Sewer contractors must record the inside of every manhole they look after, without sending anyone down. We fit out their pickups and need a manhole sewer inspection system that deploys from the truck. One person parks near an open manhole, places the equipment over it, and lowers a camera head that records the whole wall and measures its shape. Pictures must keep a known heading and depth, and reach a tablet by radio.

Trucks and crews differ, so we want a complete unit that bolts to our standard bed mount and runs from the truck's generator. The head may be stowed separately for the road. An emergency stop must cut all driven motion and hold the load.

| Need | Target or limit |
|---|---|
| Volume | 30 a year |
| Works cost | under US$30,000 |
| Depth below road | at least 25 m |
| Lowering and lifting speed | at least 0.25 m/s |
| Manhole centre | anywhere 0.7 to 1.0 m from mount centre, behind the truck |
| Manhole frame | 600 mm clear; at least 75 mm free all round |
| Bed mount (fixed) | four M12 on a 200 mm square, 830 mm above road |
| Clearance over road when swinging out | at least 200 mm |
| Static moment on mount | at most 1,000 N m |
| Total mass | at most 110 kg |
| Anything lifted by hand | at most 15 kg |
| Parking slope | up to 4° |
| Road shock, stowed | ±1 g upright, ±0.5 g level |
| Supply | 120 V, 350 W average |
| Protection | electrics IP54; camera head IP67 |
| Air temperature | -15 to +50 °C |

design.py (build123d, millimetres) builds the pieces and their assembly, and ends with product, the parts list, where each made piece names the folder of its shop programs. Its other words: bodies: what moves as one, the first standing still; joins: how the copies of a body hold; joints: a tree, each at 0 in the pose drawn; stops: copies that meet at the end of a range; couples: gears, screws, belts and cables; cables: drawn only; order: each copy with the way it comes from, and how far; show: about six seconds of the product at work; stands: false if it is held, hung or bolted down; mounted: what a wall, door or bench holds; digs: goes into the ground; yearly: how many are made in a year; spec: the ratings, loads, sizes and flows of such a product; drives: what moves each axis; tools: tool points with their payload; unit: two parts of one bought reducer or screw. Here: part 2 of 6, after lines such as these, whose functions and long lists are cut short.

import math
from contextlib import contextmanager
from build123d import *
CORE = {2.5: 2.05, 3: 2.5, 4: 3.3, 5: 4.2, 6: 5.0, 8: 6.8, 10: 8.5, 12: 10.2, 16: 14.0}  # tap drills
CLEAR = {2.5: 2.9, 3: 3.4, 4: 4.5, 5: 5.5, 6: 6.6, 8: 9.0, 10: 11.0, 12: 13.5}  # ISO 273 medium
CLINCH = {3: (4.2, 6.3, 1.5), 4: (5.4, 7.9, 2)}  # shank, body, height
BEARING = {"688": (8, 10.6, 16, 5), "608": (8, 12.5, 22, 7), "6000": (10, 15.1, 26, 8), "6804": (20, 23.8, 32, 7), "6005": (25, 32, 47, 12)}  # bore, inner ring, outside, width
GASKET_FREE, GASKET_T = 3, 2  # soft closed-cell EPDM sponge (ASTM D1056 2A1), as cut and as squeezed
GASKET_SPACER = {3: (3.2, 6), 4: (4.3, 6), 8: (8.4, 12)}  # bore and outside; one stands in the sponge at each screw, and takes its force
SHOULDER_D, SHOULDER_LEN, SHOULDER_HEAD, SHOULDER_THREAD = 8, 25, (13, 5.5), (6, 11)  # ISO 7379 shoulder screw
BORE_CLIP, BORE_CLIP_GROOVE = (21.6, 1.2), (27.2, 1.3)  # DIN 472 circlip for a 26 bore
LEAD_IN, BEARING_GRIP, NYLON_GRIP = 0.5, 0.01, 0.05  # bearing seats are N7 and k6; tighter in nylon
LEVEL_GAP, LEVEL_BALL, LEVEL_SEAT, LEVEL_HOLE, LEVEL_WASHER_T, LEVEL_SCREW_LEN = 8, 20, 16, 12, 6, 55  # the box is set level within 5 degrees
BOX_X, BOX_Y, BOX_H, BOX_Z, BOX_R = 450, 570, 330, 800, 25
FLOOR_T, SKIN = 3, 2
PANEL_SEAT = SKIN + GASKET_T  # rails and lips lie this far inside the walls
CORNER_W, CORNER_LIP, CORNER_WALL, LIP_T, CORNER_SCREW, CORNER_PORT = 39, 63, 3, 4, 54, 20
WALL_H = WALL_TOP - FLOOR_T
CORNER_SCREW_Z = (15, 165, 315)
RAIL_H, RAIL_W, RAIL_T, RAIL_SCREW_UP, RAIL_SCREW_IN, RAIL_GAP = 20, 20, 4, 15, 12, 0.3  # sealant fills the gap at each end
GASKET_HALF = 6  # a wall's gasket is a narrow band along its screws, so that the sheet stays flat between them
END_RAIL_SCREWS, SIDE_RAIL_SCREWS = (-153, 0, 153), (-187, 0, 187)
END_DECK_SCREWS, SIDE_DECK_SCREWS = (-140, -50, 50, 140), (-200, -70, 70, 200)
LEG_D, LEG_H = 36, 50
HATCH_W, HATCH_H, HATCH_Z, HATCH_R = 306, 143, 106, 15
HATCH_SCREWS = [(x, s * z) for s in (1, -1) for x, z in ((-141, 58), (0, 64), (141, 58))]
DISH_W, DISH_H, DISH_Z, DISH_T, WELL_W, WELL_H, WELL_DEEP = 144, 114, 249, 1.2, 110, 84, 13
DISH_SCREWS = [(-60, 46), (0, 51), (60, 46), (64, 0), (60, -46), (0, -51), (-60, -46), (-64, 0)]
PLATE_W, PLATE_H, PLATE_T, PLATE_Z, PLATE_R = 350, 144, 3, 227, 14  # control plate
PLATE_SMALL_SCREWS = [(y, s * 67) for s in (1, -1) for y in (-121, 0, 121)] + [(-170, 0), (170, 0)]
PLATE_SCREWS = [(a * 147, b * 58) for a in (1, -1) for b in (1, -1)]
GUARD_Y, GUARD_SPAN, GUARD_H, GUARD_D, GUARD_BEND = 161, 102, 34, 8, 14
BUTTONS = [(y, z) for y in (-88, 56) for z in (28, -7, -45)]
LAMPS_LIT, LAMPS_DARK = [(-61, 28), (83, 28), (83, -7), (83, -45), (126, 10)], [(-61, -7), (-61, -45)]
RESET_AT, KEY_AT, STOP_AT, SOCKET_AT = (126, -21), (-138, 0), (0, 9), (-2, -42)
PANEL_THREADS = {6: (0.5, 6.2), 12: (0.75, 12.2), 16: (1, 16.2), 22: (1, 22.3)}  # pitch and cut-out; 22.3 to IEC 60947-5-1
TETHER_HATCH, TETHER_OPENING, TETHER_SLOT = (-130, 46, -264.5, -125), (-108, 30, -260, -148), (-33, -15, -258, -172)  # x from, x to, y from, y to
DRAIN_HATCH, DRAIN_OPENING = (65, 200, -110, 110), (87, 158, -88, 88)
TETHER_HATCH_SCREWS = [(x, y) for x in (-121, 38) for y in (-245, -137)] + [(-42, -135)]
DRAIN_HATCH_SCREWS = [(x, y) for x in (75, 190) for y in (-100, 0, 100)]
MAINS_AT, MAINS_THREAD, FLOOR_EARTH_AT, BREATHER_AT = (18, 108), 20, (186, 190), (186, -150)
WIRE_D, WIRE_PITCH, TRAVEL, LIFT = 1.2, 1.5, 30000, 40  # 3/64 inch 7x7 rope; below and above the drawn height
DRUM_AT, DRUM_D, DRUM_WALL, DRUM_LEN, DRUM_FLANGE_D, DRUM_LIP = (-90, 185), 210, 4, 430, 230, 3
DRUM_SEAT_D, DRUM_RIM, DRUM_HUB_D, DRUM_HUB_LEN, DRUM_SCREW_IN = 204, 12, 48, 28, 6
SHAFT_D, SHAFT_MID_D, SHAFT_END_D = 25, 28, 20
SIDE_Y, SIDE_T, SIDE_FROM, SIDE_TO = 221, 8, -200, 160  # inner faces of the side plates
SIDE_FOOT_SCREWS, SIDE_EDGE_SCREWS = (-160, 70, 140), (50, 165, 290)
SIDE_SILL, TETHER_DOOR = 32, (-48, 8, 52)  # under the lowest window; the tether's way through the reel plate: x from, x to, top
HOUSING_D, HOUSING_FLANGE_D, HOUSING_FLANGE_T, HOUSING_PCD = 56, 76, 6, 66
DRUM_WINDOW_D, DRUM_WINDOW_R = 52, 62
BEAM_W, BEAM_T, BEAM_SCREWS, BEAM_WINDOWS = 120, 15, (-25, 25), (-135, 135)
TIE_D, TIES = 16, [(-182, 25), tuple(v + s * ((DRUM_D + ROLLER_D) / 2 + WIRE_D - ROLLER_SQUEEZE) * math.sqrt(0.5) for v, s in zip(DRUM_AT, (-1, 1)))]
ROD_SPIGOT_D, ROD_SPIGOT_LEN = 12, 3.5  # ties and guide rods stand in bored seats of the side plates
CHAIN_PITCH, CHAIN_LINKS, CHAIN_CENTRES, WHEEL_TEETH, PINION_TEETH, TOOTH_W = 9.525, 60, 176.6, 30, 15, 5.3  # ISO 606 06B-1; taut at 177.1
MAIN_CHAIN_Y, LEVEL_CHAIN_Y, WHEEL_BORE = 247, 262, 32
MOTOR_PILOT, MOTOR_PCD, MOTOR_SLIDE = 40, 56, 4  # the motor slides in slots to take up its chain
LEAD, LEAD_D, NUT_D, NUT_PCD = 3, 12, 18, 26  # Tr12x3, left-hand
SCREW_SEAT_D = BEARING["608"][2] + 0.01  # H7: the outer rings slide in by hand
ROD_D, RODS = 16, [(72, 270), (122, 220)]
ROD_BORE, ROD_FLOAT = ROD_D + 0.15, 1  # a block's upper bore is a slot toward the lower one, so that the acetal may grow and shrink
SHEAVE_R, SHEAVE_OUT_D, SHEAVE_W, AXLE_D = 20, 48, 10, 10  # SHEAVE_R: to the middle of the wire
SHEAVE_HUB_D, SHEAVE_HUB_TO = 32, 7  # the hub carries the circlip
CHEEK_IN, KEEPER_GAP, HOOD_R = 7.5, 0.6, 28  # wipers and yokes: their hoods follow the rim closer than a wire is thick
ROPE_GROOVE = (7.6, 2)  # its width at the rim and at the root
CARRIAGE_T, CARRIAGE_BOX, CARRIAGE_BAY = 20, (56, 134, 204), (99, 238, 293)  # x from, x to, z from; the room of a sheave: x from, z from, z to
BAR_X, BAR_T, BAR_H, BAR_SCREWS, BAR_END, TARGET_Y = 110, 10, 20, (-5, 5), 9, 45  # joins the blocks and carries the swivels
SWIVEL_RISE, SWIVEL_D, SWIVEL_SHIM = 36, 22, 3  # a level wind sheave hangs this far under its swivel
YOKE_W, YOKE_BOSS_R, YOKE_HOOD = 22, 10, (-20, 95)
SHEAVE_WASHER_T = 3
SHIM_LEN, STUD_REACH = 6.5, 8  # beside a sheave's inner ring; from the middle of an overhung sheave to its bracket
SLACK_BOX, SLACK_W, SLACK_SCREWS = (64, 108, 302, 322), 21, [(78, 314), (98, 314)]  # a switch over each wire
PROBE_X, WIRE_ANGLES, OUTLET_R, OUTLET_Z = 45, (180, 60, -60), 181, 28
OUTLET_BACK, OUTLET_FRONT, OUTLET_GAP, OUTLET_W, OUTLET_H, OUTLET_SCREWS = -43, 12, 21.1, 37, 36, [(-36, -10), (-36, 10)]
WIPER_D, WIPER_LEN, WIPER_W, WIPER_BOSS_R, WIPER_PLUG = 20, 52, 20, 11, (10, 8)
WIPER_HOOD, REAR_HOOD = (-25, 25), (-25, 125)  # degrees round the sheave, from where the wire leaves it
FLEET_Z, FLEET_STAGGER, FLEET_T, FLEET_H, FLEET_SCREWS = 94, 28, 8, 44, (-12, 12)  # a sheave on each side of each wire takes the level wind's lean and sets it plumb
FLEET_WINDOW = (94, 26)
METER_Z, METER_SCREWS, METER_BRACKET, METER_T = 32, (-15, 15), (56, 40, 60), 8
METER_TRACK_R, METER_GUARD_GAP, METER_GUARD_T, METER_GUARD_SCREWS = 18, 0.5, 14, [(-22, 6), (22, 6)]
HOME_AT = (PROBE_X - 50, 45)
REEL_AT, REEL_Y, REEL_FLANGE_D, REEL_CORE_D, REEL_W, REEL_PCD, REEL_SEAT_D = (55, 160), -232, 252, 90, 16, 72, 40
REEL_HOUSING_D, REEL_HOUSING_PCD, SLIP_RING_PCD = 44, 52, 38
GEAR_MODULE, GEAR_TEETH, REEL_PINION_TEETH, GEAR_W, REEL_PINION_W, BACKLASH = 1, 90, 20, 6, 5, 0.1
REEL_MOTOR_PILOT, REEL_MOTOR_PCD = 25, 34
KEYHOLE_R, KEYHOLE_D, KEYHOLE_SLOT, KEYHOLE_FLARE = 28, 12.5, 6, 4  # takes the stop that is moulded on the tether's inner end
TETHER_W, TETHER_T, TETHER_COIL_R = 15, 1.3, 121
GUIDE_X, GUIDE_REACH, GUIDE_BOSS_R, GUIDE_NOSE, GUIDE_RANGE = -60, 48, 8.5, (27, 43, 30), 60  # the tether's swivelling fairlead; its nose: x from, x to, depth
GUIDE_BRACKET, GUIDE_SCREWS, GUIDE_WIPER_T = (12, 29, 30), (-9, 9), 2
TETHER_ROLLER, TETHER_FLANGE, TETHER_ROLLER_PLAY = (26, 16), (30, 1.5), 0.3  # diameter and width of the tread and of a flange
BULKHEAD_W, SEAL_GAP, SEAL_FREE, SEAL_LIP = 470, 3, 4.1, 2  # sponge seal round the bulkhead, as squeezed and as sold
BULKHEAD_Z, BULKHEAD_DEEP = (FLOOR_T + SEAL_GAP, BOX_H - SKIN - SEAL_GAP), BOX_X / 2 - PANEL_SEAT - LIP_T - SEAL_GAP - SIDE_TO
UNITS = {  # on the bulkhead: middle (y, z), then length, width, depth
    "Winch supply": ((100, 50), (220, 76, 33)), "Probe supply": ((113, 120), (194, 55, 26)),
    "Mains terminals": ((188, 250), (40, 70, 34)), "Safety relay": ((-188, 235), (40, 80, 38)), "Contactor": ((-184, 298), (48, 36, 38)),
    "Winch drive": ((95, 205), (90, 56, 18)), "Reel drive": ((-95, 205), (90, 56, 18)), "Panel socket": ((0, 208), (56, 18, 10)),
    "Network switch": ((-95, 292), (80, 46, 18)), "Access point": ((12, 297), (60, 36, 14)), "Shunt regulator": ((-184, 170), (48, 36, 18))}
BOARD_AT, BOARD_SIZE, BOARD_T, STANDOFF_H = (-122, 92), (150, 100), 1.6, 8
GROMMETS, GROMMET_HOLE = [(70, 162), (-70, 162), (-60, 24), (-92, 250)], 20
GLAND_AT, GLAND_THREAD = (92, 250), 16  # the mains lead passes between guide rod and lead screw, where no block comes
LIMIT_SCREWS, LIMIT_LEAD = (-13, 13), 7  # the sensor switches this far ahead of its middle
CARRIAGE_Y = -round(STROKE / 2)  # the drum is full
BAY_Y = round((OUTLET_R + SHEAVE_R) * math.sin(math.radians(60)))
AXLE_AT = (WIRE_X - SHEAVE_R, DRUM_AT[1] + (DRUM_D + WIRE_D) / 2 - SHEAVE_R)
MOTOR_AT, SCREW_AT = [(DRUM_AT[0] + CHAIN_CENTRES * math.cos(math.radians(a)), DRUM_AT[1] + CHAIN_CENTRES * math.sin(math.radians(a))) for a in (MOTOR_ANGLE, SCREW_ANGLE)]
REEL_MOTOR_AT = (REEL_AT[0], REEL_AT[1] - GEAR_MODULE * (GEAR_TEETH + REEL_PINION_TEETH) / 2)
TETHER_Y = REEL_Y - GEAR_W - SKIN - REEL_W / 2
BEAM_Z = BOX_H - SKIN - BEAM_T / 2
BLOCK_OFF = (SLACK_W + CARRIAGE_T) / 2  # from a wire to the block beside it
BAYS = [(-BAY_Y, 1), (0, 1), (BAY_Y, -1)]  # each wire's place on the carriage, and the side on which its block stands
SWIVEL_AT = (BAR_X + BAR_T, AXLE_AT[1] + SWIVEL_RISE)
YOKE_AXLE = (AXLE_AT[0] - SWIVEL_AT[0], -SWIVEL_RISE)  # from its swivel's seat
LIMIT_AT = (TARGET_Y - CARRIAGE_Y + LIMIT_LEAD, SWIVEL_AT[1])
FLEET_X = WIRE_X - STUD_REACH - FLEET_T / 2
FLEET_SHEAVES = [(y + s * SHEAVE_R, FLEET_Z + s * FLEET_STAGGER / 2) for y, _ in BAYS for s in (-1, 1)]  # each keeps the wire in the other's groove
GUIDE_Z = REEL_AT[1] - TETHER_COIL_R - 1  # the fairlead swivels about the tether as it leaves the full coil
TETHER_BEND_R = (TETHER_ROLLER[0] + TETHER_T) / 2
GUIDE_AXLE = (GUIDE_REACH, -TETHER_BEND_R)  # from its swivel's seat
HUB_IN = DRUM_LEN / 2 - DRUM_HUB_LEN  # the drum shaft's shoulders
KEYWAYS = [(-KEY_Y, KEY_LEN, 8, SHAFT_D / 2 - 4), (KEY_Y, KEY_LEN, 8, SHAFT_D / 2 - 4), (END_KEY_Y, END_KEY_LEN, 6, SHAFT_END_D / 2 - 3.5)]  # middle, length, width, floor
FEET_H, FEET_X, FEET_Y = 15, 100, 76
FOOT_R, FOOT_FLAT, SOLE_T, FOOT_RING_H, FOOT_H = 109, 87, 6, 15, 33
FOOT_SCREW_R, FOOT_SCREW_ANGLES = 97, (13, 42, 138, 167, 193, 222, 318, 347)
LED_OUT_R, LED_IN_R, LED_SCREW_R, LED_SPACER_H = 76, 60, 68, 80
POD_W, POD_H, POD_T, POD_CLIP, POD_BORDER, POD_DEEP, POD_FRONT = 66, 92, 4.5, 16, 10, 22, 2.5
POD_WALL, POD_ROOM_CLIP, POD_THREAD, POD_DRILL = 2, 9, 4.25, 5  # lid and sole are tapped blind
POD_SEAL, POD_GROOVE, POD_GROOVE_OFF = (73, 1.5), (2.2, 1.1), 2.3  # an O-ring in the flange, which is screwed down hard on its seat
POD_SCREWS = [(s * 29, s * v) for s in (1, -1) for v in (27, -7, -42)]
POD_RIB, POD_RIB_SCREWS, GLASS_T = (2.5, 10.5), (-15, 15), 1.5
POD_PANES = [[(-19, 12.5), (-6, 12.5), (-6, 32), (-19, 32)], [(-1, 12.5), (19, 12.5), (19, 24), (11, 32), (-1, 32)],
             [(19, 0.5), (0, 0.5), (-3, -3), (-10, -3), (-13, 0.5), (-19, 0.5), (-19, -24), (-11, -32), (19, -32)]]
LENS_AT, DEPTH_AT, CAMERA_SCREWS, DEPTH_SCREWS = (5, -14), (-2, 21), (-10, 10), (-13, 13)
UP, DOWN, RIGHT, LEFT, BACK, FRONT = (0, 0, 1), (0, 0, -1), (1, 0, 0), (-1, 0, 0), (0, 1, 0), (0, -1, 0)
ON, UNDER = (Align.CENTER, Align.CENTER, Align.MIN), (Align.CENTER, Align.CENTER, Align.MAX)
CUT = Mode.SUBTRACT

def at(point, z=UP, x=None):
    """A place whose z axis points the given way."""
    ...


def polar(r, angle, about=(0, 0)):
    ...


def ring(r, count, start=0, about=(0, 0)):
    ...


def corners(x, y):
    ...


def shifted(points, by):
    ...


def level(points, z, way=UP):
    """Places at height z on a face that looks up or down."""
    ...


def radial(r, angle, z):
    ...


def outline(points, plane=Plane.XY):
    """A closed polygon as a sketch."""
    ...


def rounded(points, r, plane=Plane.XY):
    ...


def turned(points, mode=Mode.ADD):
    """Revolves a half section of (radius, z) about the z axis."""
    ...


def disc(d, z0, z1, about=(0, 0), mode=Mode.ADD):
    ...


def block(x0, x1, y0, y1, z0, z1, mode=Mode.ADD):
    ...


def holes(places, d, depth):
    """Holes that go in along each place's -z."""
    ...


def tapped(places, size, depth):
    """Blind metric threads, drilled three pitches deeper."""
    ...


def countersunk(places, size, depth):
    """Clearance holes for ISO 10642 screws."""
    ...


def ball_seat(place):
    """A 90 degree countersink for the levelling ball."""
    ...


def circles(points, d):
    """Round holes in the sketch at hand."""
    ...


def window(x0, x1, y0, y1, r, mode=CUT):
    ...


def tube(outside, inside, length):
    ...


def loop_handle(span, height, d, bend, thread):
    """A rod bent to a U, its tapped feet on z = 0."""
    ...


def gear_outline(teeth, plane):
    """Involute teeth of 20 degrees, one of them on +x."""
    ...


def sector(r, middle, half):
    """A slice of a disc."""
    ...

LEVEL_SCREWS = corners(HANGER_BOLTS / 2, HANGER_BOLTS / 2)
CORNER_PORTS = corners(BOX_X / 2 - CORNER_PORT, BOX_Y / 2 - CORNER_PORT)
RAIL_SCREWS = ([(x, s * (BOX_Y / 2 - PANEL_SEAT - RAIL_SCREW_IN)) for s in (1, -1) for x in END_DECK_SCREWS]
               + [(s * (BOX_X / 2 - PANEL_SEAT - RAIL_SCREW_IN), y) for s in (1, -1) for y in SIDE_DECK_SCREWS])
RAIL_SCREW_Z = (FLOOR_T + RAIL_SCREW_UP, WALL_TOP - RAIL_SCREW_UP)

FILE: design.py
SIDE_PLATE_FEET = [(x, s * (SIDE_Y + SIDE_T / 2)) for s in (1, -1) for x in SIDE_FOOT_SCREWS]
OUTLETS = [Pos(PROBE_X, 0) * Rot(0, 0, a) * Pos(OUTLET_R, 0) for a in WIRE_ANGLES]


def panel_screws(width, along_rails):
    return [(s * (width / 2 - CORNER_SCREW), z) for s in (1, -1) for z in CORNER_SCREW_Z] + [(u, z) for u in along_rails for z in RAIL_SCREW_Z]


def corner_section():
    """The extruded corner: its outer faces lie on the axes, and two lips carry the panels."""
    with BuildSketch() as section:
        with BuildSketch(mode=Mode.PRIVATE) as skin:
            Rectangle(CORNER_W, CORNER_W, align=Align.MIN)
            fillet(skin.vertices().sort_by_distance((0, 0, 0))[0], BOX_R)
        add(skin.sketch)
        window(CORNER_WALL, 3 * CORNER_W, CORNER_WALL, 3 * CORNER_W, BOX_R - CORNER_WALL)
        lip = [(CORNER_W - 8, CORNER_WALL), (CORNER_W - 8, 0), (CORNER_W, 0), (CORNER_W, PANEL_SEAT), (CORNER_LIP, PANEL_SEAT), (CORNER_LIP, PANEL_SEAT + LIP_T), (CORNER_W - 4, PANEL_SEAT + LIP_T)]
        add([outline(lip), outline([(y, x) for x, y in lip])])
        with Locations((12.5, 12.5)):
            Rectangle(10, 4, rotation=45)
        with Locations((CORNER_PORT, CORNER_PORT)):
            Circle(7.5)
            Circle(CORE[8] / 2, mode=CUT)
    return section.sketch


def make_corner_post():
    with BuildPart() as piece:
        extrude(corner_section(), WALL_H)
        holes([at((CORNER_PORT, CORNER_PORT, WALL_H)), at((CORNER_PORT, CORNER_PORT, 0), DOWN)], 8, 20)
        for z in CORNER_SCREW_Z:
            holes([at((CORNER_SCREW, PANEL_SEAT, z - FLOOR_T), FRONT), at((PANEL_SEAT, CORNER_SCREW, z - FLOOR_T), LEFT)], 4, LIP_T)
    return piece.part


def rail(width, panel_holes, deck_holes):
    """An angle along x with its heel on the axis."""
    length = width - 2 * (CORNER_LIP + RAIL_GAP)
    with BuildPart() as piece:
        extrude(outline([(0, 0), (RAIL_W, 0), (RAIL_W, RAIL_T), (RAIL_T, RAIL_T), (RAIL_T, RAIL_H), (0, RAIL_H)], Plane.YZ), length / 2, both=True)
        holes([at((x, 0, RAIL_SCREW_UP), FRONT) for x in panel_holes], 4, RAIL_T)
        holes([at((x, RAIL_SCREW_IN, 0), DOWN) for x in deck_holes], 4, RAIL_T)
    return piece.part


def make_end_rail():
    return rail(BOX_X, END_RAIL_SCREWS, END_DECK_SCREWS)


def make_side_rail():
    return rail(BOX_Y, SIDE_RAIL_SCREWS, SIDE_DECK_SCREWS)


def make_floor():
    with BuildPart() as piece:
        with BuildSketch():
            RectangleRounded(BOX_X, BOX_Y, BOX_R)
            circles(CORNER_PORTS, CLEAR[8])
            circles(RAIL_SCREWS + SIDE_PLATE_FEET, CLEAR[4])
            circles(TETHER_HATCH_SCREWS + DRAIN_HATCH_SCREWS + [FLOOR_EARTH_AT], CLINCH[4][0])
            circles([HOME_AT, BREATHER_AT], PANEL_THREADS[12][1])
            window(*TETHER_OPENING, 4)
            window(*DRAIN_OPENING, 6)
            with Locations(*OUTLETS):
                window(-22, 34, -11.5, 11.5, 4)  # the wiper swings in it
                circles(OUTLET_SCREWS, CLEAR[5])
        extrude(amount=FLOOR_T)
    return piece.part


def make_roof():
    with BuildPart() as piece:
        with BuildSketch():
            RectangleRounded(BOX_X, BOX_Y, BOX_R)
            circles(CORNER_PORTS + LEVEL_SCREWS, CLEAR[8])
            circles(RAIL_SCREWS, CLEAR[4])
            circles([(0, 0)], LEVEL_BALL)
            circles([MAINS_AT], MAINS_THREAD + 0.4)
        extrude(amount=SKIN)
    return piece.part


def make_roof_gasket():
    """Lies on rails and posts, and is notched for the seal of the bulkhead."""
    x, y = (size / 2 - PANEL_SEAT - RAIL_W for size in (BOX_X, BOX_Y))
    with BuildPart() as piece:
        with BuildSketch():
            RectangleRounded(BOX_X, BOX_Y, BOX_R)
            window(-x, x, 10 - y, y - 10, 2)
            window(10 - x, x - 10, -y, y, 2)
            for s in (1, -1):
                window(LIP_T - RAIL_W - x, x + RAIL_W - LIP_T, s * BULKHEAD_W / 2 - 6, s * BULKHEAD_W / 2 + 6, 1)
            with Locations((0, BOX_Y / 2), (0, -BOX_Y / 2)):  # the walls stand in front of it
                RectangleRounded(BOX_X - 2 * CORNER_W + 2, 2 * PANEL_SEAT, 1, mode=CUT)
            with Locations((BOX_X / 2, 0), (-BOX_X / 2, 0)):
                RectangleRounded(2 * PANEL_SEAT, BOX_Y - 2 * CORNER_W + 2, 1, mode=CUT)
            circles(CORNER_PORTS, GASKET_SPACER[8][1])
            circles(RAIL_SCREWS, GASKET_SPACER[4][1])
        extrude(amount=GASKET_FREE)
    return piece.part


def panel_blank(width, along_rails):
    """A wall panel seen from outside, at its height in the box."""
    with BuildSketch() as blank:
        window(-width / 2 + CORNER_W + 0.4, width / 2 - CORNER_W - 0.4, FLOOR_T + 0.4, BOX_H - SKIN - 0.4, 1, Mode.ADD)
        circles(panel_screws(width, along_rails), CLEAR[4])
    return blank.sketch


def panel_gasket(width, along_rails):
    x, (low, high), half = width / 2 - CORNER_SCREW, RAIL_SCREW_Z, GASKET_HALF
    with BuildPart() as piece:
        with BuildSketch():
            window(-x - half, x + half, low - half, high + half, 2, Mode.ADD)
            for s in (1, -1):
                window(s * x - half, s * x + half, CORNER_SCREW_Z[0] - half, CORNER_SCREW_Z[-1] + half, 3, Mode.ADD)
            window(half - x, x - half, low + half, high - half, 2)
            circles(panel_screws(width, along_rails), GASKET_SPACER[4][1])
        extrude(amount=GASKET_FREE)
    return piece.part


def make_end_gasket():
    return panel_gasket(BOX_X, END_RAIL_SCREWS)


def make_side_gasket():
    return panel_gasket(BOX_Y, SIDE_RAIL_SCREWS)


def make_end_panel():
    with BuildPart() as piece:
        with BuildSketch():
            add(panel_blank(BOX_X, END_RAIL_SCREWS))
            window(-WELL_W / 2 - 2, WELL_W / 2 + 2, DISH_Z - WELL_H / 2 - 2, DISH_Z + WELL_H / 2 + 2, 12)
            window(-130, 130, HATCH_Z - 54, HATCH_Z + 54, 10)  # service opening
            circles(shifted(HATCH_SCREWS, (0, HATCH_Z)) + shifted(DISH_SCREWS, (0, DISH_Z)), CLINCH[4][0])
        extrude(amount=SKIN)
    return piece.part


def make_back_panel():
    with BuildPart() as piece:
        extrude(panel_blank(BOX_Y, SIDE_RAIL_SCREWS), SKIN)
    return piece.part


GUARD_FEET = corners(GUARD_Y, GUARD_SPAN / 2)


def control_opening():
    """Behind the control plate."""
    window(-134, 138, -60, 60, 6)
    window(-154, 0, -30, 30, 6)
    circles(GUARD_FEET, 10)


def make_front_panel():
    with BuildPart() as piece:
        with BuildSketch():
            add(panel_blank(BOX_Y, SIDE_RAIL_SCREWS))
            with Locations((0, PLATE_Z)):
                control_opening()
                circles(PLATE_SMALL_SCREWS, CLINCH[3][0])
                circles(PLATE_SCREWS, CLINCH[4][0])
        extrude(amount=SKIN)
    return piece.part


def make_end_hatch():
    with BuildPart() as piece:
        with BuildSketch():
            RectangleRounded(HATCH_W, HATCH_H, HATCH_R)
            circles(HATCH_SCREWS, CLEAR[4])
        extrude(amount=1.5)
    return piece.part


def make_tether_hatch():
    with BuildPart() as piece:
        with BuildSketch():
            window(*TETHER_HATCH, 10, Mode.ADD)
            circles(TETHER_HATCH_SCREWS, CLEAR[4])
            window(*TETHER_SLOT, 4)
        extrude(amount=SKIN)
    return piece.part


METER_FEET = [(AXLE_AT[0] + x, STUD_REACH + 24) for x in METER_SCREWS]


def make_drain_hatch():
    with BuildPart() as piece:
        with BuildSketch():
            window(*DRAIN_HATCH, 10, Mode.ADD)
            circles(DRAIN_HATCH_SCREWS + METER_FEET, CLEAR[4])
            with Locations((135, -28), (148, -28)):
                SlotOverall(64, 6, rotation=90, mode=CUT)
        extrude(amount=SKIN)
    return piece.part


PANEL_HOLES = {6: LAMPS_LIT + LAMPS_DARK, 12: BUTTONS + [RESET_AT], 16: [KEY_AT], 22: [STOP_AT, SOCKET_AT]}


def make_control_plate():
    with BuildPart() as piece:
        with BuildSketch():
            RectangleRounded(PLATE_W, PLATE_H, PLATE_R)
            circles(PLATE_SMALL_SCREWS, CLEAR[3])
            circles(PLATE_SCREWS + GUARD_FEET, CLEAR[4])
            for size, points in PANEL_HOLES.items():
                circles(points, PANEL_THREADS[size][1])
        extrude(amount=PLATE_T)
    return piece.part


def make_control_gasket():
    with BuildPart() as piece:
        with BuildSketch():
            RectangleRounded(PLATE_W, PLATE_H, PLATE_R)
            control_opening()
            circles(PLATE_SMALL_SCREWS, GASKET_SPACER[3][1])
            circles(PLATE_SCREWS, GASKET_SPACER[4][1])
        extrude(amount=GASKET_FREE)
    return piece.part


def make_guard():
    return loop_handle(GUARD_SPAN, GUARD_H, GUARD_D, GUARD_BEND, 4)


def make_leg():
    r = LEG_D / 2
    with BuildPart() as piece:
        turned([(CLEAR[8] / 2, 0), (r, 0), (r, 1 - LEG_H), (r - 1, -LEG_H), (7.5, -LEG_H), (7.5, -10), (CLEAR[8] / 2, -10)])
    return piece.part


# ================================================================ made pieces: winch
def bearing_seat(name):
    """Diameter and depth of the seat of an outer ring."""
    return BEARING[name][2] - BEARING_GRIP, BEARING[name][3]


FLEET_FEET = [(FLEET_X, FLEET_Z + z) for z in FLEET_SCREWS]
GUIDE_FEET = [(GUIDE_X - GUIDE_BRACKET[0] / 2, GUIDE_Z + z) for z in GUIDE_SCREWS]
MOTOR_SLOT_AT = (MOTOR_AT[0] + MOTOR_SLIDE / 4, MOTOR_AT[1])


def side_plate(seat_face, sill=SIDE_SILL):
    """Seen from the front; seat_face is the z of its inner face."""
    with BuildPart() as piece:
        with BuildSketch():
            window(SIDE_FROM, SIDE_TO, FLOOR_T, BOX_H - SKIN, 14, Mode.ADD)
            window(-160, 5, sill, 128, 14)
            window(-160, 30, 240, 296, 14)
            window(-182, -145, 145, 225, 14)
            circles([DRUM_AT], HOUSING_D)
            circles(ring(HOUSING_PCD / 2, 4, 45, DRUM_AT), 4)
            circles(TIES + RODS + [(x, BEAM_Z) for x in BEAM_SCREWS], CLEAR[6])
            circles(FLEET_FEET, CLEAR[4])
            circles([SCREW_AT], 17)
        extrude(amount=SIDE_T)
        with Locations(*level([SCREW_AT], seat_face, UP if seat_face else DOWN)):
            CounterSinkHole(SCREW_SEAT_D / 2, SCREW_SEAT_D / 2 + LEAD_IN, BEARING["608"][3], 90)
        holes(level(TIES + RODS, seat_face, UP if seat_face else DOWN), ROD_SPIGOT_D, ROD_SPIGOT_LEN + LEAD_IN)
        tapped([at((x, FLOOR_T, SIDE_T / 2), FRONT) for x in SIDE_FOOT_SCREWS], 4, 10)
        tapped([at((SIDE_TO, z, SIDE_T / 2), RIGHT) for z in SIDE_EDGE_SCREWS], 4, 10)
    return piece.part


def make_drive_plate():
    with BuildPart() as piece:
        add(side_plate(SIDE_T))
        with BuildSketch():
            with Locations(MOTOR_SLOT_AT):
                SlotCenterToCenter(MOTOR_SLIDE, MOTOR_PILOT + 0.1)
                with Locations(*ring(MOTOR_PCD / 2, 4, 45)):
                    SlotCenterToCenter(MOTOR_SLIDE, 6)
        extrude(amount=SIDE_T, mode=CUT)
    return piece.part


def make_reel_plate():
    with BuildPart() as piece:
        add(side_plate(0, TETHER_DOOR[2] + 14))
        with BuildSketch():
            window(*TETHER_DOOR[:2], -TETHER_DOOR[2], TETHER_DOOR[2], 6, Mode.ADD)
            window(SIDE_FOOT_SCREWS[0] + 14, GUIDE_FEET[0][0] - 14, 17, TETHER_DOOR[2], 8, Mode.ADD)
        extrude(amount=SIDE_T, mode=CUT)
        holes(level([REEL_AT], SIDE_T), REEL_HOUSING_D, SIDE_T)
        holes(level([REEL_MOTOR_AT], SIDE_T), REEL_MOTOR_PILOT, SIDE_T)
        holes(level(ring(REEL_HOUSING_PCD / 2, 3, 90, REEL_AT) + ring(REEL_MOTOR_PCD / 2, 4, 45, REEL_MOTOR_AT) + GUIDE_FEET, SIDE_T), CLEAR[4], SIDE_T)
    return piece.part


def make_top_beam():
    with BuildPart() as piece:
        Box(BEAM_W, 2 * SIDE_Y, BEAM_T)
        holes(level(LEVEL_SCREWS, BEAM_T / 2), 8, BEAM_T)
        ball_seat(at((0, 0, BEAM_T / 2)))
        with BuildSketch():
            for y in BEAM_WINDOWS:
                window(-34, 34, y - 52, y + 52, 16, Mode.ADD)
        extrude(amount=BEAM_T, both=True, mode=CUT)
        tapped([at((x, s * SIDE_Y, 0), (0, s, 0)) for s in (1, -1) for x in BEAM_SCREWS], 6, 15)
    return piece.part


def frame_rod(d):
    """Its shoulders hold the side plates apart, and its spigots find their seats."""
    r, spigot, span, end = d / 2, ROD_SPIGOT_D / 2 - 0.015, 2 * SIDE_Y, ROD_SPIGOT_LEN
    half = [(0, -end), (spigot - LEAD_IN, -end), (spigot, LEAD_IN - end), (spigot, 0), (r - LEAD_IN, 0), (r, LEAD_IN)]
    with BuildPart() as piece:
        turned(half + [(x, span - z) for x, z in half[::-1]])
        tapped([at((0, 0, span + end)), at((0, 0, -end), DOWN)], 6, 18)
    return piece.part


def make_tie_rod():
    return frame_rod(TIE_D)


def make_guide_rod():
    return frame_rod(ROD_D)


def make_sheave_shim():
    """Backs a bearing's inner ring."""
    return tube(14, AXLE_D + 0.2, SHIM_LEN)


def make_yoke_shim():
    """Centres a bearing's inner ring between the cheeks of its yoke."""
    return tube(14, AXLE_D + 0.2, CHEEK_IN - BEARING["6000"][3] / 2)


def make_swivel_shim():
    """Backs the inner ring of a swivel's first bearing."""
    return tube(11, SHOULDER_D + 0.1, SWIVEL_SHIM)


def make_sheave_washer():
    """Clamps a bearing's inner ring."""
    return tube(14, CLEAR[6], SHEAVE_WASHER_T)


def make_sheave_sleeve():
    """Carries an overhung sheave, whose middle is z = 0; an M6 screw clamps both to a bracket."""
    half, r, bore = BEARING["6000"][3] / 2, AXLE_D / 2 - 0.005, 3.1
    with BuildPart() as piece:
        turned([(bore, -STUD_REACH), (7, -STUD_REACH), (7, -half), (r, -half), (r, half - 2 * LEAD_IN), (r - LEAD_IN, half - LEAD_IN), (bore, half - LEAD_IN)])
    return piece.part


def make_fleet_bracket():
    """Spans the side plates and carries the six fleet sheaves; it lies along x."""
    with BuildPart() as piece:
        with BuildSketch():
            Rectangle(2 * SIDE_Y, FLEET_H)
            with Locations((-BAY_Y / 2, 0), (BAY_Y / 2, 0)):
                RectangleRounded(*FLEET_WINDOW, 8, mode=CUT)
            circles(shifted(FLEET_SHEAVES, (0, -FLEET_Z)), 6)
        extrude(amount=FLEET_T / 2, both=True)
        tapped([at((s * SIDE_Y, z, 0), (s, 0, 0)) for s in (1, -1) for z in FLEET_SCREWS], 4, 10)
    return piece.part


def make_guide_bracket():
    """Stands on the reel plate at y = 0 and reaches toward -y."""
    t, reach, height = GUIDE_BRACKET
    with BuildPart() as piece:
        block(-t / 2, t / 2, -reach, 0, -height / 2, height / 2)
        holes([at((t / 2, TETHER_Y + SIDE_Y + SIDE_T, 0), RIGHT)], SHOULDER_THREAD[0], t)
        tapped([at((0, 0, z), BACK) for z in GUIDE_SCREWS], 4, 10)
    return piece.part


def make_bearing_housing():
    """z = 0 is the side plate's inner face."""
    outside, width = bearing_seat("6005")
    r, top = HOUSING_D / 2 - 0.02, SIDE_T + HOUSING_FLANGE_T
    with BuildPart() as piece:
        turned([(outside / 2 + LEAD_IN, 0), (r - LEAD_IN, 0), (r, LEAD_IN), (r, SIDE_T), (HOUSING_FLANGE_D / 2, SIDE_T), (HOUSING_FLANGE_D / 2, top),
                (20.5, top), (20.5, width), (outside / 2, width), (outside / 2, LEAD_IN)])
        holes(level(ring(HOUSING_PCD / 2, 4, 45), top), CLEAR[4], HOUSING_FLANGE_T)
    return piece.part


SHAFT_FROM, SHAFT_STEP, SHAFT_TO = -SIDE_Y - 11.5, SIDE_Y + 11.5, LEVEL_CHAIN_Y + 2


def make_drum_shaft():
    """Along z, with its keyways (DIN 6885) toward +x."""
    mid, seat, end = SHAFT_MID_D / 2, (SHAFT_D + BEARING_GRIP) / 2, SHAFT_END_D / 2
    with BuildPart() as piece:
        turned([(0, SHAFT_FROM), (seat - LEAD_IN, SHAFT_FROM), (seat, SHAFT_FROM + LEAD_IN), (seat, -HUB_IN), (mid, -HUB_IN), (mid, HUB_IN), (seat, HUB_IN),
                (seat, SHAFT_STEP - LEAD_IN), (seat - LEAD_IN, SHAFT_STEP), (end, SHAFT_STEP), (end, SHAFT_TO - LEAD_IN), (end - LEAD_IN, SHAFT_TO), (0, SHAFT_TO)])
        for z, length, width, floor in KEYWAYS:
            with BuildSketch(Plane.YZ.offset(floor)):
                with Locations((0, z)):
                    SlotOverall(length, width, rotation=90)
            extrude(amount=10, mode=CUT)
        tapped([at((0, 0, SHAFT_FROM), DOWN), at((0, 0, SHAFT_TO))], 6, 13)
    return piece.part


DRUM_SCREW_ANGLES = [30 + 60 * k for k in range(6)]
DRUM_WINDOWS, DRUM_RIM_R, DRUM_SEAT_Z = ring(DRUM_WINDOW_R, 6), DRUM_SEAT_D / 2 - 0.1, DRUM_LEN / 2 - DRUM_RIM - 2
ANCHOR_Y = [k * BAY_Y - CARRIAGE_Y + 2.5 * WIRE_PITCH for k in (-1, 0, 1)]  # where the wires enter the drum, after two and a half dead turns


def make_drum_end():
    """z = 0 is the end of the drum tube, which lies below."""
    rim, bore, flange = DRUM_RIM_R, SHAFT_D / 2 + 0.025, DRUM_FLANGE_D / 2
    with BuildPart() as piece:
        turned([(bore, -DRUM_HUB_LEN), (DRUM_HUB_D / 2, -DRUM_HUB_LEN), (DRUM_HUB_D / 2, -DRUM_RIM), (rim - 1, -DRUM_RIM), (rim, 1 - DRUM_RIM), (rim, 0),
                (flange, 0), (flange, DRUM_LIP), (bore, DRUM_LIP)])
        holes(level(DRUM_WINDOWS, DRUM_LIP), DRUM_WINDOW_D, DRUM_LIP + DRUM_RIM)
        holes([radial(rim, 0, ANCHOR_Y[2] - DRUM_LEN / 2)], 2.5, 15)
        block(0, bore + 3.3, -4.02, 4.02, -DRUM_HUB_LEN, DRUM_LIP, CUT)
        tapped([radial(rim, a, -DRUM_SCREW_IN) for a in DRUM_SCREW_ANGLES], 4, 11)
    return piece.part


def make_drum_tube():
    r = DRUM_D / 2
    with BuildPart() as piece:
        disc(DRUM_D, 0.2 - DRUM_LEN / 2, DRUM_LEN / 2 - 0.2)
        disc(DRUM_D - 2 * DRUM_WALL, -DRUM_LEN / 2, DRUM_LEN / 2, mode=CUT)
        for s in (1, -1):
            disc(DRUM_SEAT_D, s * DRUM_SEAT_Z, s * DRUM_LEN / 2, mode=CUT)
        countersunk([radial(r, a, s * (DRUM_LEN / 2 - DRUM_SCREW_IN)) for s in (1, -1) for a in DRUM_SCREW_ANGLES], 4, DRUM_WALL + 0.5)
        holes([radial(r, 0, y) for y in ANCHOR_Y], 2.5, DRUM_WALL + 0.5)  # each wire is stopped by a ferrule inside
    return piece.part


def make_drum_spacer():
    return tube(32, SHAFT_D + 0.4, SIDE_Y - DRUM_LEN / 2 - DRUM_LIP)


def make_shaft_washer():
    return tube(30, CLEAR[6], 3)


HUB_FROM, HUB_TO = SIDE_Y + BEARING["6005"][3], LEVEL_CHAIN_Y + TOOTH_W / 2


def make_sprocket_hub():
    """Both plate wheels of the drum are welded on it, so that the whole key carries each; z is the drum shaft's."""
    seat, bore, low, high = WHEEL_BORE / 2 - 0.05, SHAFT_END_D / 2 + 0.01, MAIN_CHAIN_Y + TOOTH_W / 2, LEVEL_CHAIN_Y - TOOTH_W / 2
    with BuildPart() as piece:
        turned([(bore, HUB_FROM), (seat - LEAD_IN, HUB_FROM), (seat, HUB_FROM + LEAD_IN), (seat, low), (seat + 2, low), (seat + 2, high), (seat, high),
                (seat, HUB_TO - LEAD_IN), (seat - LEAD_IN, HUB_TO), (bore, HUB_TO)])
        block(0, SHAFT_END_D / 2 + 2.8, -3.01, 3.01, HUB_FROM, HUB_TO, CUT)
    return piece.part


def make_carriage_block():
    """Seen from the front, at its place in the box; a sheave swings in its bay."""
    (back, front, foot), (bay, low, high), top = CARRIAGE_BOX, CARRIAGE_BAY, SLACK_BOX[3]
    with BuildPart() as piece:
        with BuildSketch() as plan:
            add(outline([(back, foot), (front, foot), (front, low), (bay, low), (bay, high), (BAR_X, high), (BAR_X, top), (SLACK_BOX[0] + 6, top), (back, RODS[0][1] + 10)]))
            fillet([v for v in plan.vertices() if abs(v.X - BAR_X) < 0.01], 2)
            fillet([v for v in plan.vertices() if not bay + 1 < v.X < BAR_X + 1], 7)
            circles(SLACK_SCREWS, CLEAR[4])
            circles(RODS[1:], ROD_BORE)
            with Locations(RODS[0]):
                SlotCenterToCenter(ROD_FLOAT, ROD_BORE, rotation=math.degrees(math.atan2(RODS[1][1] - RODS[0][1], RODS[1][0] - RODS[0][0])), mode=CUT)
            circles([SCREW_AT], NUT_D + 0.2)
            circles(ring(NUT_PCD / 2, 4, 45, SCREW_AT), 3)
        extrude(amount=CARRIAGE_T / 2, both=True)
        tapped([at((BAR_X, SWIVEL_AT[1], z), RIGHT) for z in BAR_SCREWS], 4, 12)
    return piece.part


BAR_HOLES = [(y + side * BLOCK_OFF + u, 0) for y, side in BAYS for u in BAR_SCREWS]
BAR_THREADS = [(y, 0) for y, _ in BAYS] + [(TARGET_Y, 0)]

def make_carriage_bar():
    """Lies along x, with its back on z = 0."""
    with BuildPart() as piece:
        with BuildSketch():
            Rectangle(2 * (BAY_Y + BAR_END), BAR_H)
            circles(BAR_HOLES, CLEAR[4])
            circles(BAR_THREADS, SHOULDER_THREAD[0])
        extrude(amount=BAR_T)
    return piece.part


SWIVEL_SEATS = [at((SWIVEL_SHIM, 0, 0), LEFT), at((SHOULDER_LEN, 0, 0), RIGHT)]


def swivel_boss():
    """Along x; it turns on a shoulder screw that stands on x = 0."""
    with Locations(SWIVEL_SEATS[1]):
        Cylinder(SWIVEL_D / 2, SHOULDER_LEN - SWIVEL_SHIM, align=UNDER)


def swivel_bore():
    """The seats of two bearings, with a shoulder between them."""
    _, _, outside, width = BEARING["688"]
    holes(SWIVEL_SEATS[:1], outside - 2, SHOULDER_LEN - SWIVEL_SHIM)
    holes(SWIVEL_SEATS, outside - NYLON_GRIP, width)


def make_level_yoke():
    """Swivels about x, so that its sheave stays in the plane of the leaning wire; its hood keeps a slack wire in the groove."""
    (x, z), (start, end) = YOKE_AXLE, YOKE_HOOD
    with BuildPart() as piece:
        with BuildSketch(Plane.XZ):
            with Locations(YOKE_AXLE):
                add(sector(HOOD_R, (start + end) / 2, (end - start) / 2))
                Circle(YOKE_BOSS_R)
            add(outline([(SWIVEL_SHIM, 0), (SWIVEL_SHIM, -SWIVEL_D / 2), polar(YOKE_BOSS_R, 165, YOKE_AXLE), polar(YOKE_BOSS_R, 270, YOKE_AXLE),
                         polar(HOOD_R, start, YOKE_AXLE), (SHOULDER_LEN, z + HOOD_R / 2), (SHOULDER_LEN, 0)]))
        extrude(amount=YOKE_W / 2, both=True)
        swivel_boss()
        with Locations(at((x, 0, z), FRONT)):
            Cylinder(SHEAVE_OUT_D / 2 + KEEPER_GAP, 2 * CHEEK_IN, mode=CUT)
            Cylinder((AXLE_D - NYLON_GRIP) / 2, YOKE_W, mode=CUT)
        swivel_bore()
    return piece.part


def sheave_rim():
    """The grooved rim of a sheave, from z = -5 to 5."""
    root, r, half = SHEAVE_R - WIRE_D / 2, SHEAVE_OUT_D / 2, SHEAVE_W / 2
    mouth, floor = (width / 2 for width in ROPE_GROOVE)
    return [(r, -half), (r, -mouth), (root, -floor), (root, floor), (r, mouth), (r, half)]


def make_sheave():
    """Its bearing lies between a shoulder and a circlip."""
    _, _, outside, width = BEARING["6000"]
    seat, half, hub, top, (groove_d, groove_w) = (outside - BEARING_GRIP) / 2, width / 2, SHEAVE_HUB_D / 2, SHEAVE_HUB_TO, BORE_CLIP_GROOVE
    with BuildPart() as piece:
        turned([(11, -SHEAVE_W / 2), *sheave_rim(), (hub, SHEAVE_W / 2), (hub, top), (seat + LEAD_IN, top), (seat, top - LEAD_IN), (seat, -half), (11, -half)])
        disc(groove_d, half, half + groove_w, mode=CUT)
    return piece.part


def make_meter_bracket():
    """An angle along x with its heel on the axis."""
    length, foot, height = METER_BRACKET
    with BuildPart() as piece:
        extrude(outline([(0, 0), (foot, 0), (foot, METER_T), (METER_T, METER_T), (METER_T, height), (0, height)], Plane.YZ), length / 2, both=True)
        holes([at((0, 0, METER_Z), FRONT)], 6, METER_T)
        holes([at((0, 0, METER_Z + METER_TRACK_R), FRONT)], 8, METER_T)
        tapped([at((x, 0, z), FRONT) for x, z in METER_GUARD_SCREWS], 3, 8)
        holes(level([(x, METER_FEET[0][1] - STUD_REACH) for x in METER_SCREWS], METER_T), 4, METER_T)
    return piece.part


def make_meter_guard():
    """Seen from the front. It follows the measuring sheave's rim closer than a wire is thick, all along the wrap."""
    left, right = -METER_BRACKET[0] / 2, SHEAVE_OUT_D / 2 + 6
    with BuildPart() as piece:
        with BuildSketch():
            add(outline([(left, 1), (right, 1), (right, METER_Z + 6), (0, METER_Z + 6), (0, 11), (left, 11)]))
            circles([(0, METER_Z)], SHEAVE_OUT_D + 2 * METER_GUARD_GAP)
            circles(METER_GUARD_SCREWS, CLEAR[3])
        extrude(amount=METER_GUARD_T)
    return piece.part


def make_outlet_block():
    """A fork that opens toward +x, its pin over the origin."""
    with BuildPart() as piece:
        with BuildSketch():
            window(OUTLET_BACK, OUTLET_FRONT, -OUTLET_W / 2, OUTLET_W / 2, 2, Mode.ADD)
            window(-28, 40, -OUTLET_GAP / 2, OUTLET_GAP / 2, 6.5)
        extrude(amount=OUTLET_H)
        holes([at((0, -OUTLET_W / 2, OUTLET_Z - FLOOR_T), FRONT)], AXLE_D, OUTLET_W)
        tapped(level(OUTLET_SCREWS, 0, DOWN), 5, 12)
    return piece.part


def wiper(start, end):
    """Swings on the shims of the sheave's pin (y), so that its nozzle stays in line with the wire; its hood keeps a slack wire in the groove."""
    neck, boss, half = -SHEAVE_OUT_D / 2 - 1.5, WIPER_BOSS_R, WIPER_W / 2 - 0.2
    with BuildPart() as piece:
        extrude(outline([(0, 0), polar(HOOD_R, start), (SHEAVE_R + 7, neck + 4), (SHEAVE_R + 7, neck - 5), (SHEAVE_R - 9, neck - 5), polar(boss, 205)], Plane.XZ), half, both=True)
        block(-30, 40, -CHEEK_IN, CHEEK_IN, neck, 20, CUT)
        extrude(Plane.XZ * sector(HOOD_R, (start + end) / 2, (end - start) / 2), half, both=True)
        with Locations(at((0, 0, 0), FRONT)):
            Cylinder(boss, 2 * half)
            Cylinder(boss - 1.5, WIPER_W + 0.4)
            Cylinder(7.25, 2 * WIPER_W, mode=CUT)
            Cylinder(SHEAVE_OUT_D / 2 + KEEPER_GAP, 2 * CHEEK_IN, mode=CUT)
        disc(WIPER_D, -WIPER_LEN, neck, (SHEAVE_R, 0))
        disc(3, -WIPER_LEN, neck, (SHEAVE_R, 0), CUT)
        holes(level([(SHEAVE_R, 0)], -WIPER_LEN, DOWN), WIPER_PLUG[0] + 0.2, WIPER_PLUG[1])
    return piece.part


def make_wire_wiper():
    return wiper(*WIPER_HOOD)


def make_rear_wiper():
    """The middle wire comes over the top of its sheave."""
    return wiper(*REAR_HOOD)


def make_tether_guide():
    """Swivels about x, the line of the tether, so that the ribbon lies flat on its roller wherever the probe hangs."""
    (x, z), (nose_from, nose_to, depth) = GUIDE_AXLE, GUIDE_NOSE
    gap, wall = TETHER_ROLLER[1] / 2 + TETHER_FLANGE[1] + TETHER_ROLLER_PLAY, x - TETHER_FLANGE[0] / 2 - KEEPER_GAP  # the wall keeps a slack ribbon between the flanges
    with BuildPart() as piece:
        with BuildSketch(Plane.XZ):
            add(outline([(SHOULDER_LEN / 2, 0), (SHOULDER_LEN, 0), polar(GUIDE_BOSS_R, 75, GUIDE_AXLE), polar(GUIDE_BOSS_R, -35, GUIDE_AXLE),
                         (nose_to, -depth), (nose_from, -depth), (SHOULDER_LEN / 2, -SWIVEL_D / 2 + 2)]))
            with Locations(GUIDE_AXLE):
                Circle(GUIDE_BOSS_R)
                Circle(SHOULDER_D / 2 + 0.1, mode=CUT)
        extrude(amount=SHOULDER_LEN / 2, both=True)
        swivel_boss()
        block(SHOULDER_LEN, 2 * x, -gap, gap, -BEARING["688"][2] / 2 - LEAD_IN, SWIVEL_D, CUT)
        block(wall, 2 * x, -gap, gap, -depth, 0, CUT)
        swivel_bore()
    return piece.part


def make_tether_roller():
    (tread, width), (flange, t) = TETHER_ROLLER, TETHER_FLANGE
    half = [(SHOULDER_D / 2 + 0.05, -width / 2 - t), (flange / 2, -width / 2 - t), (flange / 2, -width / 2), (tread / 2, -width / 2)]
    return solid_of(half + [(r, -z) for r, z in half[::-1]])


def make_tether_wiper():
    """Strips the grit off the ribbon before the roller; its slit is open to one side."""
    with BuildPart() as piece:
        with BuildSketch():
            window(*GUIDE_NOSE[:2], -SHOULDER_LEN / 2, SHOULDER_LEN / 2, 2, Mode.ADD)
            with Locations((GUIDE_REACH - TETHER_BEND_R, TETHER_ROLLER[1] / 2)):
                SlotOverall(2 * TETHER_ROLLER[1] + TETHER_T, TETHER_T, rotation=90, mode=CUT)
        extrude(amount=GUIDE_WIPER_T)
    return piece.part


REEL_HOUSING_LEN, REEL_SHOULDER = 23, 2


def make_reel_housing():
    """z = 0 is the side plate's outer face; it points into the winch."""
    outside, width = bearing_seat("6804")
    r, top = REEL_HOUSING_D / 2, REEL_HOUSING_LEN
    with BuildPart() as piece:
        turned([(14, 0), (r - LEAD_IN, 0), (r - 0.02, LEAD_IN), (r - 0.02, SIDE_T), (30, SIDE_T), (30, SIDE_T + 6), (r, SIDE_T + 6), (r, top),
                (outside / 2 + LEAD_IN, top), (outside / 2, top - LEAD_IN), (outside / 2, REEL_SHOULDER), (14, REEL_SHOULDER)])
        holes(level(ring(REEL_HOUSING_PCD / 2, 3, 90), SIDE_T + 6), 4, 6)
        tapped(level(ring(SLIP_RING_PCD / 2, 3, 30), top), 3, 7)
    return piece.part


def make_reel_spacer():
    """The slip ring's flange holds it against the bearings' outer rings."""
    _, _, outside, width = BEARING["6804"]
    return tube(outside - 0.2, outside - 3, REEL_HOUSING_LEN - REEL_SHOULDER - 2 * width)


def make_reel_hub():
    """z = 0 is the gear's inner face; the journal points to -z."""
    seat, fit, core, top = GEAR_W + SKIN, REEL_SEAT_D / 2 - 0.03, REEL_CORE_D / 2, GEAR_W + SKIN + REEL_W
    r, bore = (BEARING["6804"][0] + BEARING_GRIP) / 2, 4.15
    with BuildPart() as piece:
        turned([(bore, -23), (9.5, -23), (r, -22.5), (r, -20.4), (9.5, -20.4), (9.5, -19.1), (r, -19.1), (r, -5), (11.7, -5), (11.7, 0), (fit - LEAD_IN, 0),
                (fit, LEAD_IN), (fit, seat), (core, seat), (core, top), (28, top), (28, seat + 3), (bore, seat + 3)])
        holes(level(ring(REEL_PCD / 2, 8, 22.5), top), 4, REEL_W)
        with BuildSketch(Plane.XY.offset(seat)) as keyhole:
            Circle(core + 10)
            Circle(core, mode=CUT)
            Rectangle(core + 5, KEYHOLE_SLOT, align=(Align.MIN, Align.CENTER))
            fillet([v for v in keyhole.vertices() if abs(math.hypot(v.X, v.Y) - core) < 0.01 and abs(v.Y) > 1], KEYHOLE_FLARE)
            Circle(KEYHOLE_R, mode=CUT)
            with Locations((KEYHOLE_R, 0)):
                Circle(KEYHOLE_D / 2)
        extrude(amount=REEL_W, mode=CUT)
    return piece.part


def make_reel_flange():
    with BuildPart() as piece:
        with BuildSketch():
            Circle(REEL_FLANGE_D / 2)
            circles([(0, 0)], REEL_SEAT_D + 0.3)
            circles(ring(REEL_PCD / 2, 8, 22.5), CLEAR[4])
            circles(ring(85, 8), 50)
        extrude(amount=SKIN)
    return piece.part


def make_hub_cover():
    with BuildPart() as piece:
        with BuildSketch():
            Circle(REEL_CORE_D / 2)
            circles(ring(REEL_PCD / 2, 4, 67.5), CLEAR[4])
        extrude(amount=SKIN)
    return piece.part


def make_reel_gear():
    with BuildPart() as piece:
        extrude(gear_outline(GEAR_TEETH, Plane.XY), GEAR_W)
        disc(REEL_SEAT_D, 0, GEAR_W, mode=CUT)
        countersunk(level(ring(REEL_PCD / 2, 4, 22.5), 0, DOWN), 4, GEAR_W)
    return piece.part


def make_reel_pinion():
    with BuildPart() as piece:
        extrude(gear_outline(REEL_PINION_TEETH, Plane.XY), REEL_PINION_W)
        disc(16, -8, 0)
        disc(8, -8, GEAR_W, mode=CUT)
        block(3.02, 5, -3, 3, -8, REEL_PINION_W)  # the flat that takes the brake's torque
        holes([radial(8, 0, -4)], 3, 5)
    return piece.part


def unit_screws(middle, size):
    """The two holes in the ears of a boxed unit."""
    return [(middle[0] + s * (size[0] / 2 + 4), middle[1]) for s in (-1, 1)]


def board_screws(middle, size):
    return shifted(corners(size[0] / 2 - 5, size[1] / 2 - 5), middle)


BULKHEAD_SCREWS = [(s * (SIDE_Y + SIDE_T / 2), z) for s in (1, -1) for z in SIDE_EDGE_SCREWS]
EARTH_AT = (150, 312)
UNIT_SCREWS = [p for unit in UNITS.values() for p in unit_screws(*unit)]
LIMIT_FEET = [(LIMIT_AT[0] + y, LIMIT_AT[1]) for y in LIMIT_SCREWS]


def bulkhead_section(deep, outside=0, inside=0):
    """A channel in the XZ plane, bent to a radius of one thickness."""
    half = BULKHEAD_W / 2
    with BuildSketch(Plane.XZ) as channel:
        window(-half - outside, half + outside, -outside, 3 * deep, 2 * SKIN + outside, Mode.ADD)
        window(SKIN + inside - half, half - SKIN - inside, SKIN + inside, 4 * deep, SKIN - inside)
        Rectangle(2 * BULKHEAD_W, 2 * deep, mode=Mode.INTERSECT)
    return channel.sketch


def make_bulkhead():
    """Seen from the control side. With floor, roof and front wall it shuts the electrics off from the wet bay."""
    low, high = BULKHEAD_Z
    with BuildPart() as piece:
        extrude(Pos(0, high) * bulkhead_section(BULKHEAD_DEEP), high - low, dir=FRONT)
        with BuildSketch():
            for points, d in ((BULKHEAD_SCREWS, CLEAR[4]), (UNIT_SCREWS + LIMIT_FEET + board_screws(BOARD_AT, BOARD_SIZE), CLINCH[3][0]),
                              ([EARTH_AT], CLINCH[4][0]), (GROMMETS, GROMMET_HOLE), ([GLAND_AT], GLAND_THREAD + 0.3), ([LIMIT_AT], 6)):
                with Locations(*points):
                    Circle(d / 2)
        extrude(amount=SKIN, mode=CUT)
    return piece.part


def bare_board(size):
    with BuildPart() as piece:
        with BuildSketch():
            RectangleRounded(*size, 3)
            circles(board_screws((0, 0), size), 3.2)
        extrude(amount=BOARD_T)
    return piece.part


def make_control_board():
    return bare_board(BOARD_SIZE)


# ================================================================ made pieces: probe
def clipped(width, height, clip):
    """A rectangle with its upper right and lower left corners cut off."""
    x, y = width / 2, height / 2
    return [(x, -y), (x, y - clip), (x - clip, y), (-x, y), (-x, clip - y), (clip - x, -y)]


def pod_body(play=0.0, plane=Plane.XY):
    """The part of a sensor pod that lies inside its wall."""
    border = POD_BORDER - play
    return rounded(clipped(POD_W - 2 * border, POD_H - 2 * border, POD_CLIP - 0.6 * border), 3.5 + play, plane)


def pod_flange(plane=Plane.XY):
    return rounded(clipped(POD_W, POD_H, POD_CLIP), 4, plane)


def pod_threads(places):
    """Blind and flat-bottomed: they lie outside the pod's O-ring."""
    holes(places, 3, POD_THREAD)
    holes(places, CORE[3], POD_DRILL)


def pod_pockets(play=0.0):
    """The rooms of the depth sensor and of the camera."""
    x, y, clip = POD_W / 2 - POD_BORDER - POD_WALL - play, POD_H / 2 - POD_BORDER - POD_WALL - play, POD_ROOM_CLIP
    return ([(-x, POD_RIB[1] + play), (x, POD_RIB[1] + play), (x, y - clip), (x - clip, y), (-x, y)],
            [(x, POD_RIB[0] - play), (-x, POD_RIB[0] - play), (-x, clip - y), (clip - x, -y), (x, -y)])


def make_sensor_pod():
    """z = 0 is the back of its flange; it looks along +z."""
    back = POD_T - POD_DEEP
    with BuildPart() as piece:
        extrude(pod_flange(), POD_T)
        with BuildSketch():
            add(pod_body(POD_GROOVE_OFF + POD_GROOVE[0] / 2))
            add(pod_body(POD_GROOVE_OFF - POD_GROOVE[0] / 2), mode=CUT)
        extrude(amount=POD_GROOVE[1], mode=CUT)
        extrude(pod_body(), back)
        for room in pod_pockets():
            extrude(rounded(room, 3.5, Plane.XY.offset(back)), POD_DEEP - POD_FRONT, mode=CUT)
        for pane in POD_PANES:
            extrude(rounded(pane, 2.5), POD_T, mode=CUT)
        holes(level(POD_SCREWS, POD_T), CLEAR[3], POD_T)
        tapped(level([(u, sum(POD_RIB) / 2) for u in POD_RIB_SCREWS], back, DOWN), 2.5, 6)
    return piece.part


POD_PLATE_SCREWS = ([(u, sum(POD_RIB) / 2) for u in POD_RIB_SCREWS], [(LENS_AT[0] + u, LENS_AT[1] - u) for u in CAMERA_SCREWS] + [(DEPTH_AT[0] + u, DEPTH_AT[1]) for u in DEPTH_SCREWS])


def make_sensor_plate():
    with BuildPart() as piece:
        with BuildSketch():
            add(pod_body(-0.5))
            circles(POD_PLATE_SCREWS[0] + POD_PLATE_SCREWS[1], CLEAR[2.5])
            circles([LENS_AT, DEPTH_AT], 9)
        extrude(amount=SKIN)
    return piece.part


def foot_outline(less=0.0):
    with BuildSketch() as plan:
        Circle(FOOT_R - less)
        Rectangle(2 * FOOT_R, 2 * (FOOT_FLAT - less), mode=Mode.INTERSECT)
    return plan.sketch


FOOT_SCREWS = [polar(FOOT_SCREW_R, a) for a in FOOT_SCREW_ANGLES]
LED_SCREWS = ring(LED_SCREW_R, 4, 45)
FEET = [(FEET_X, 0), (0, FEET_Y), (-FEET_X, 0), (0, -FEET_Y)]
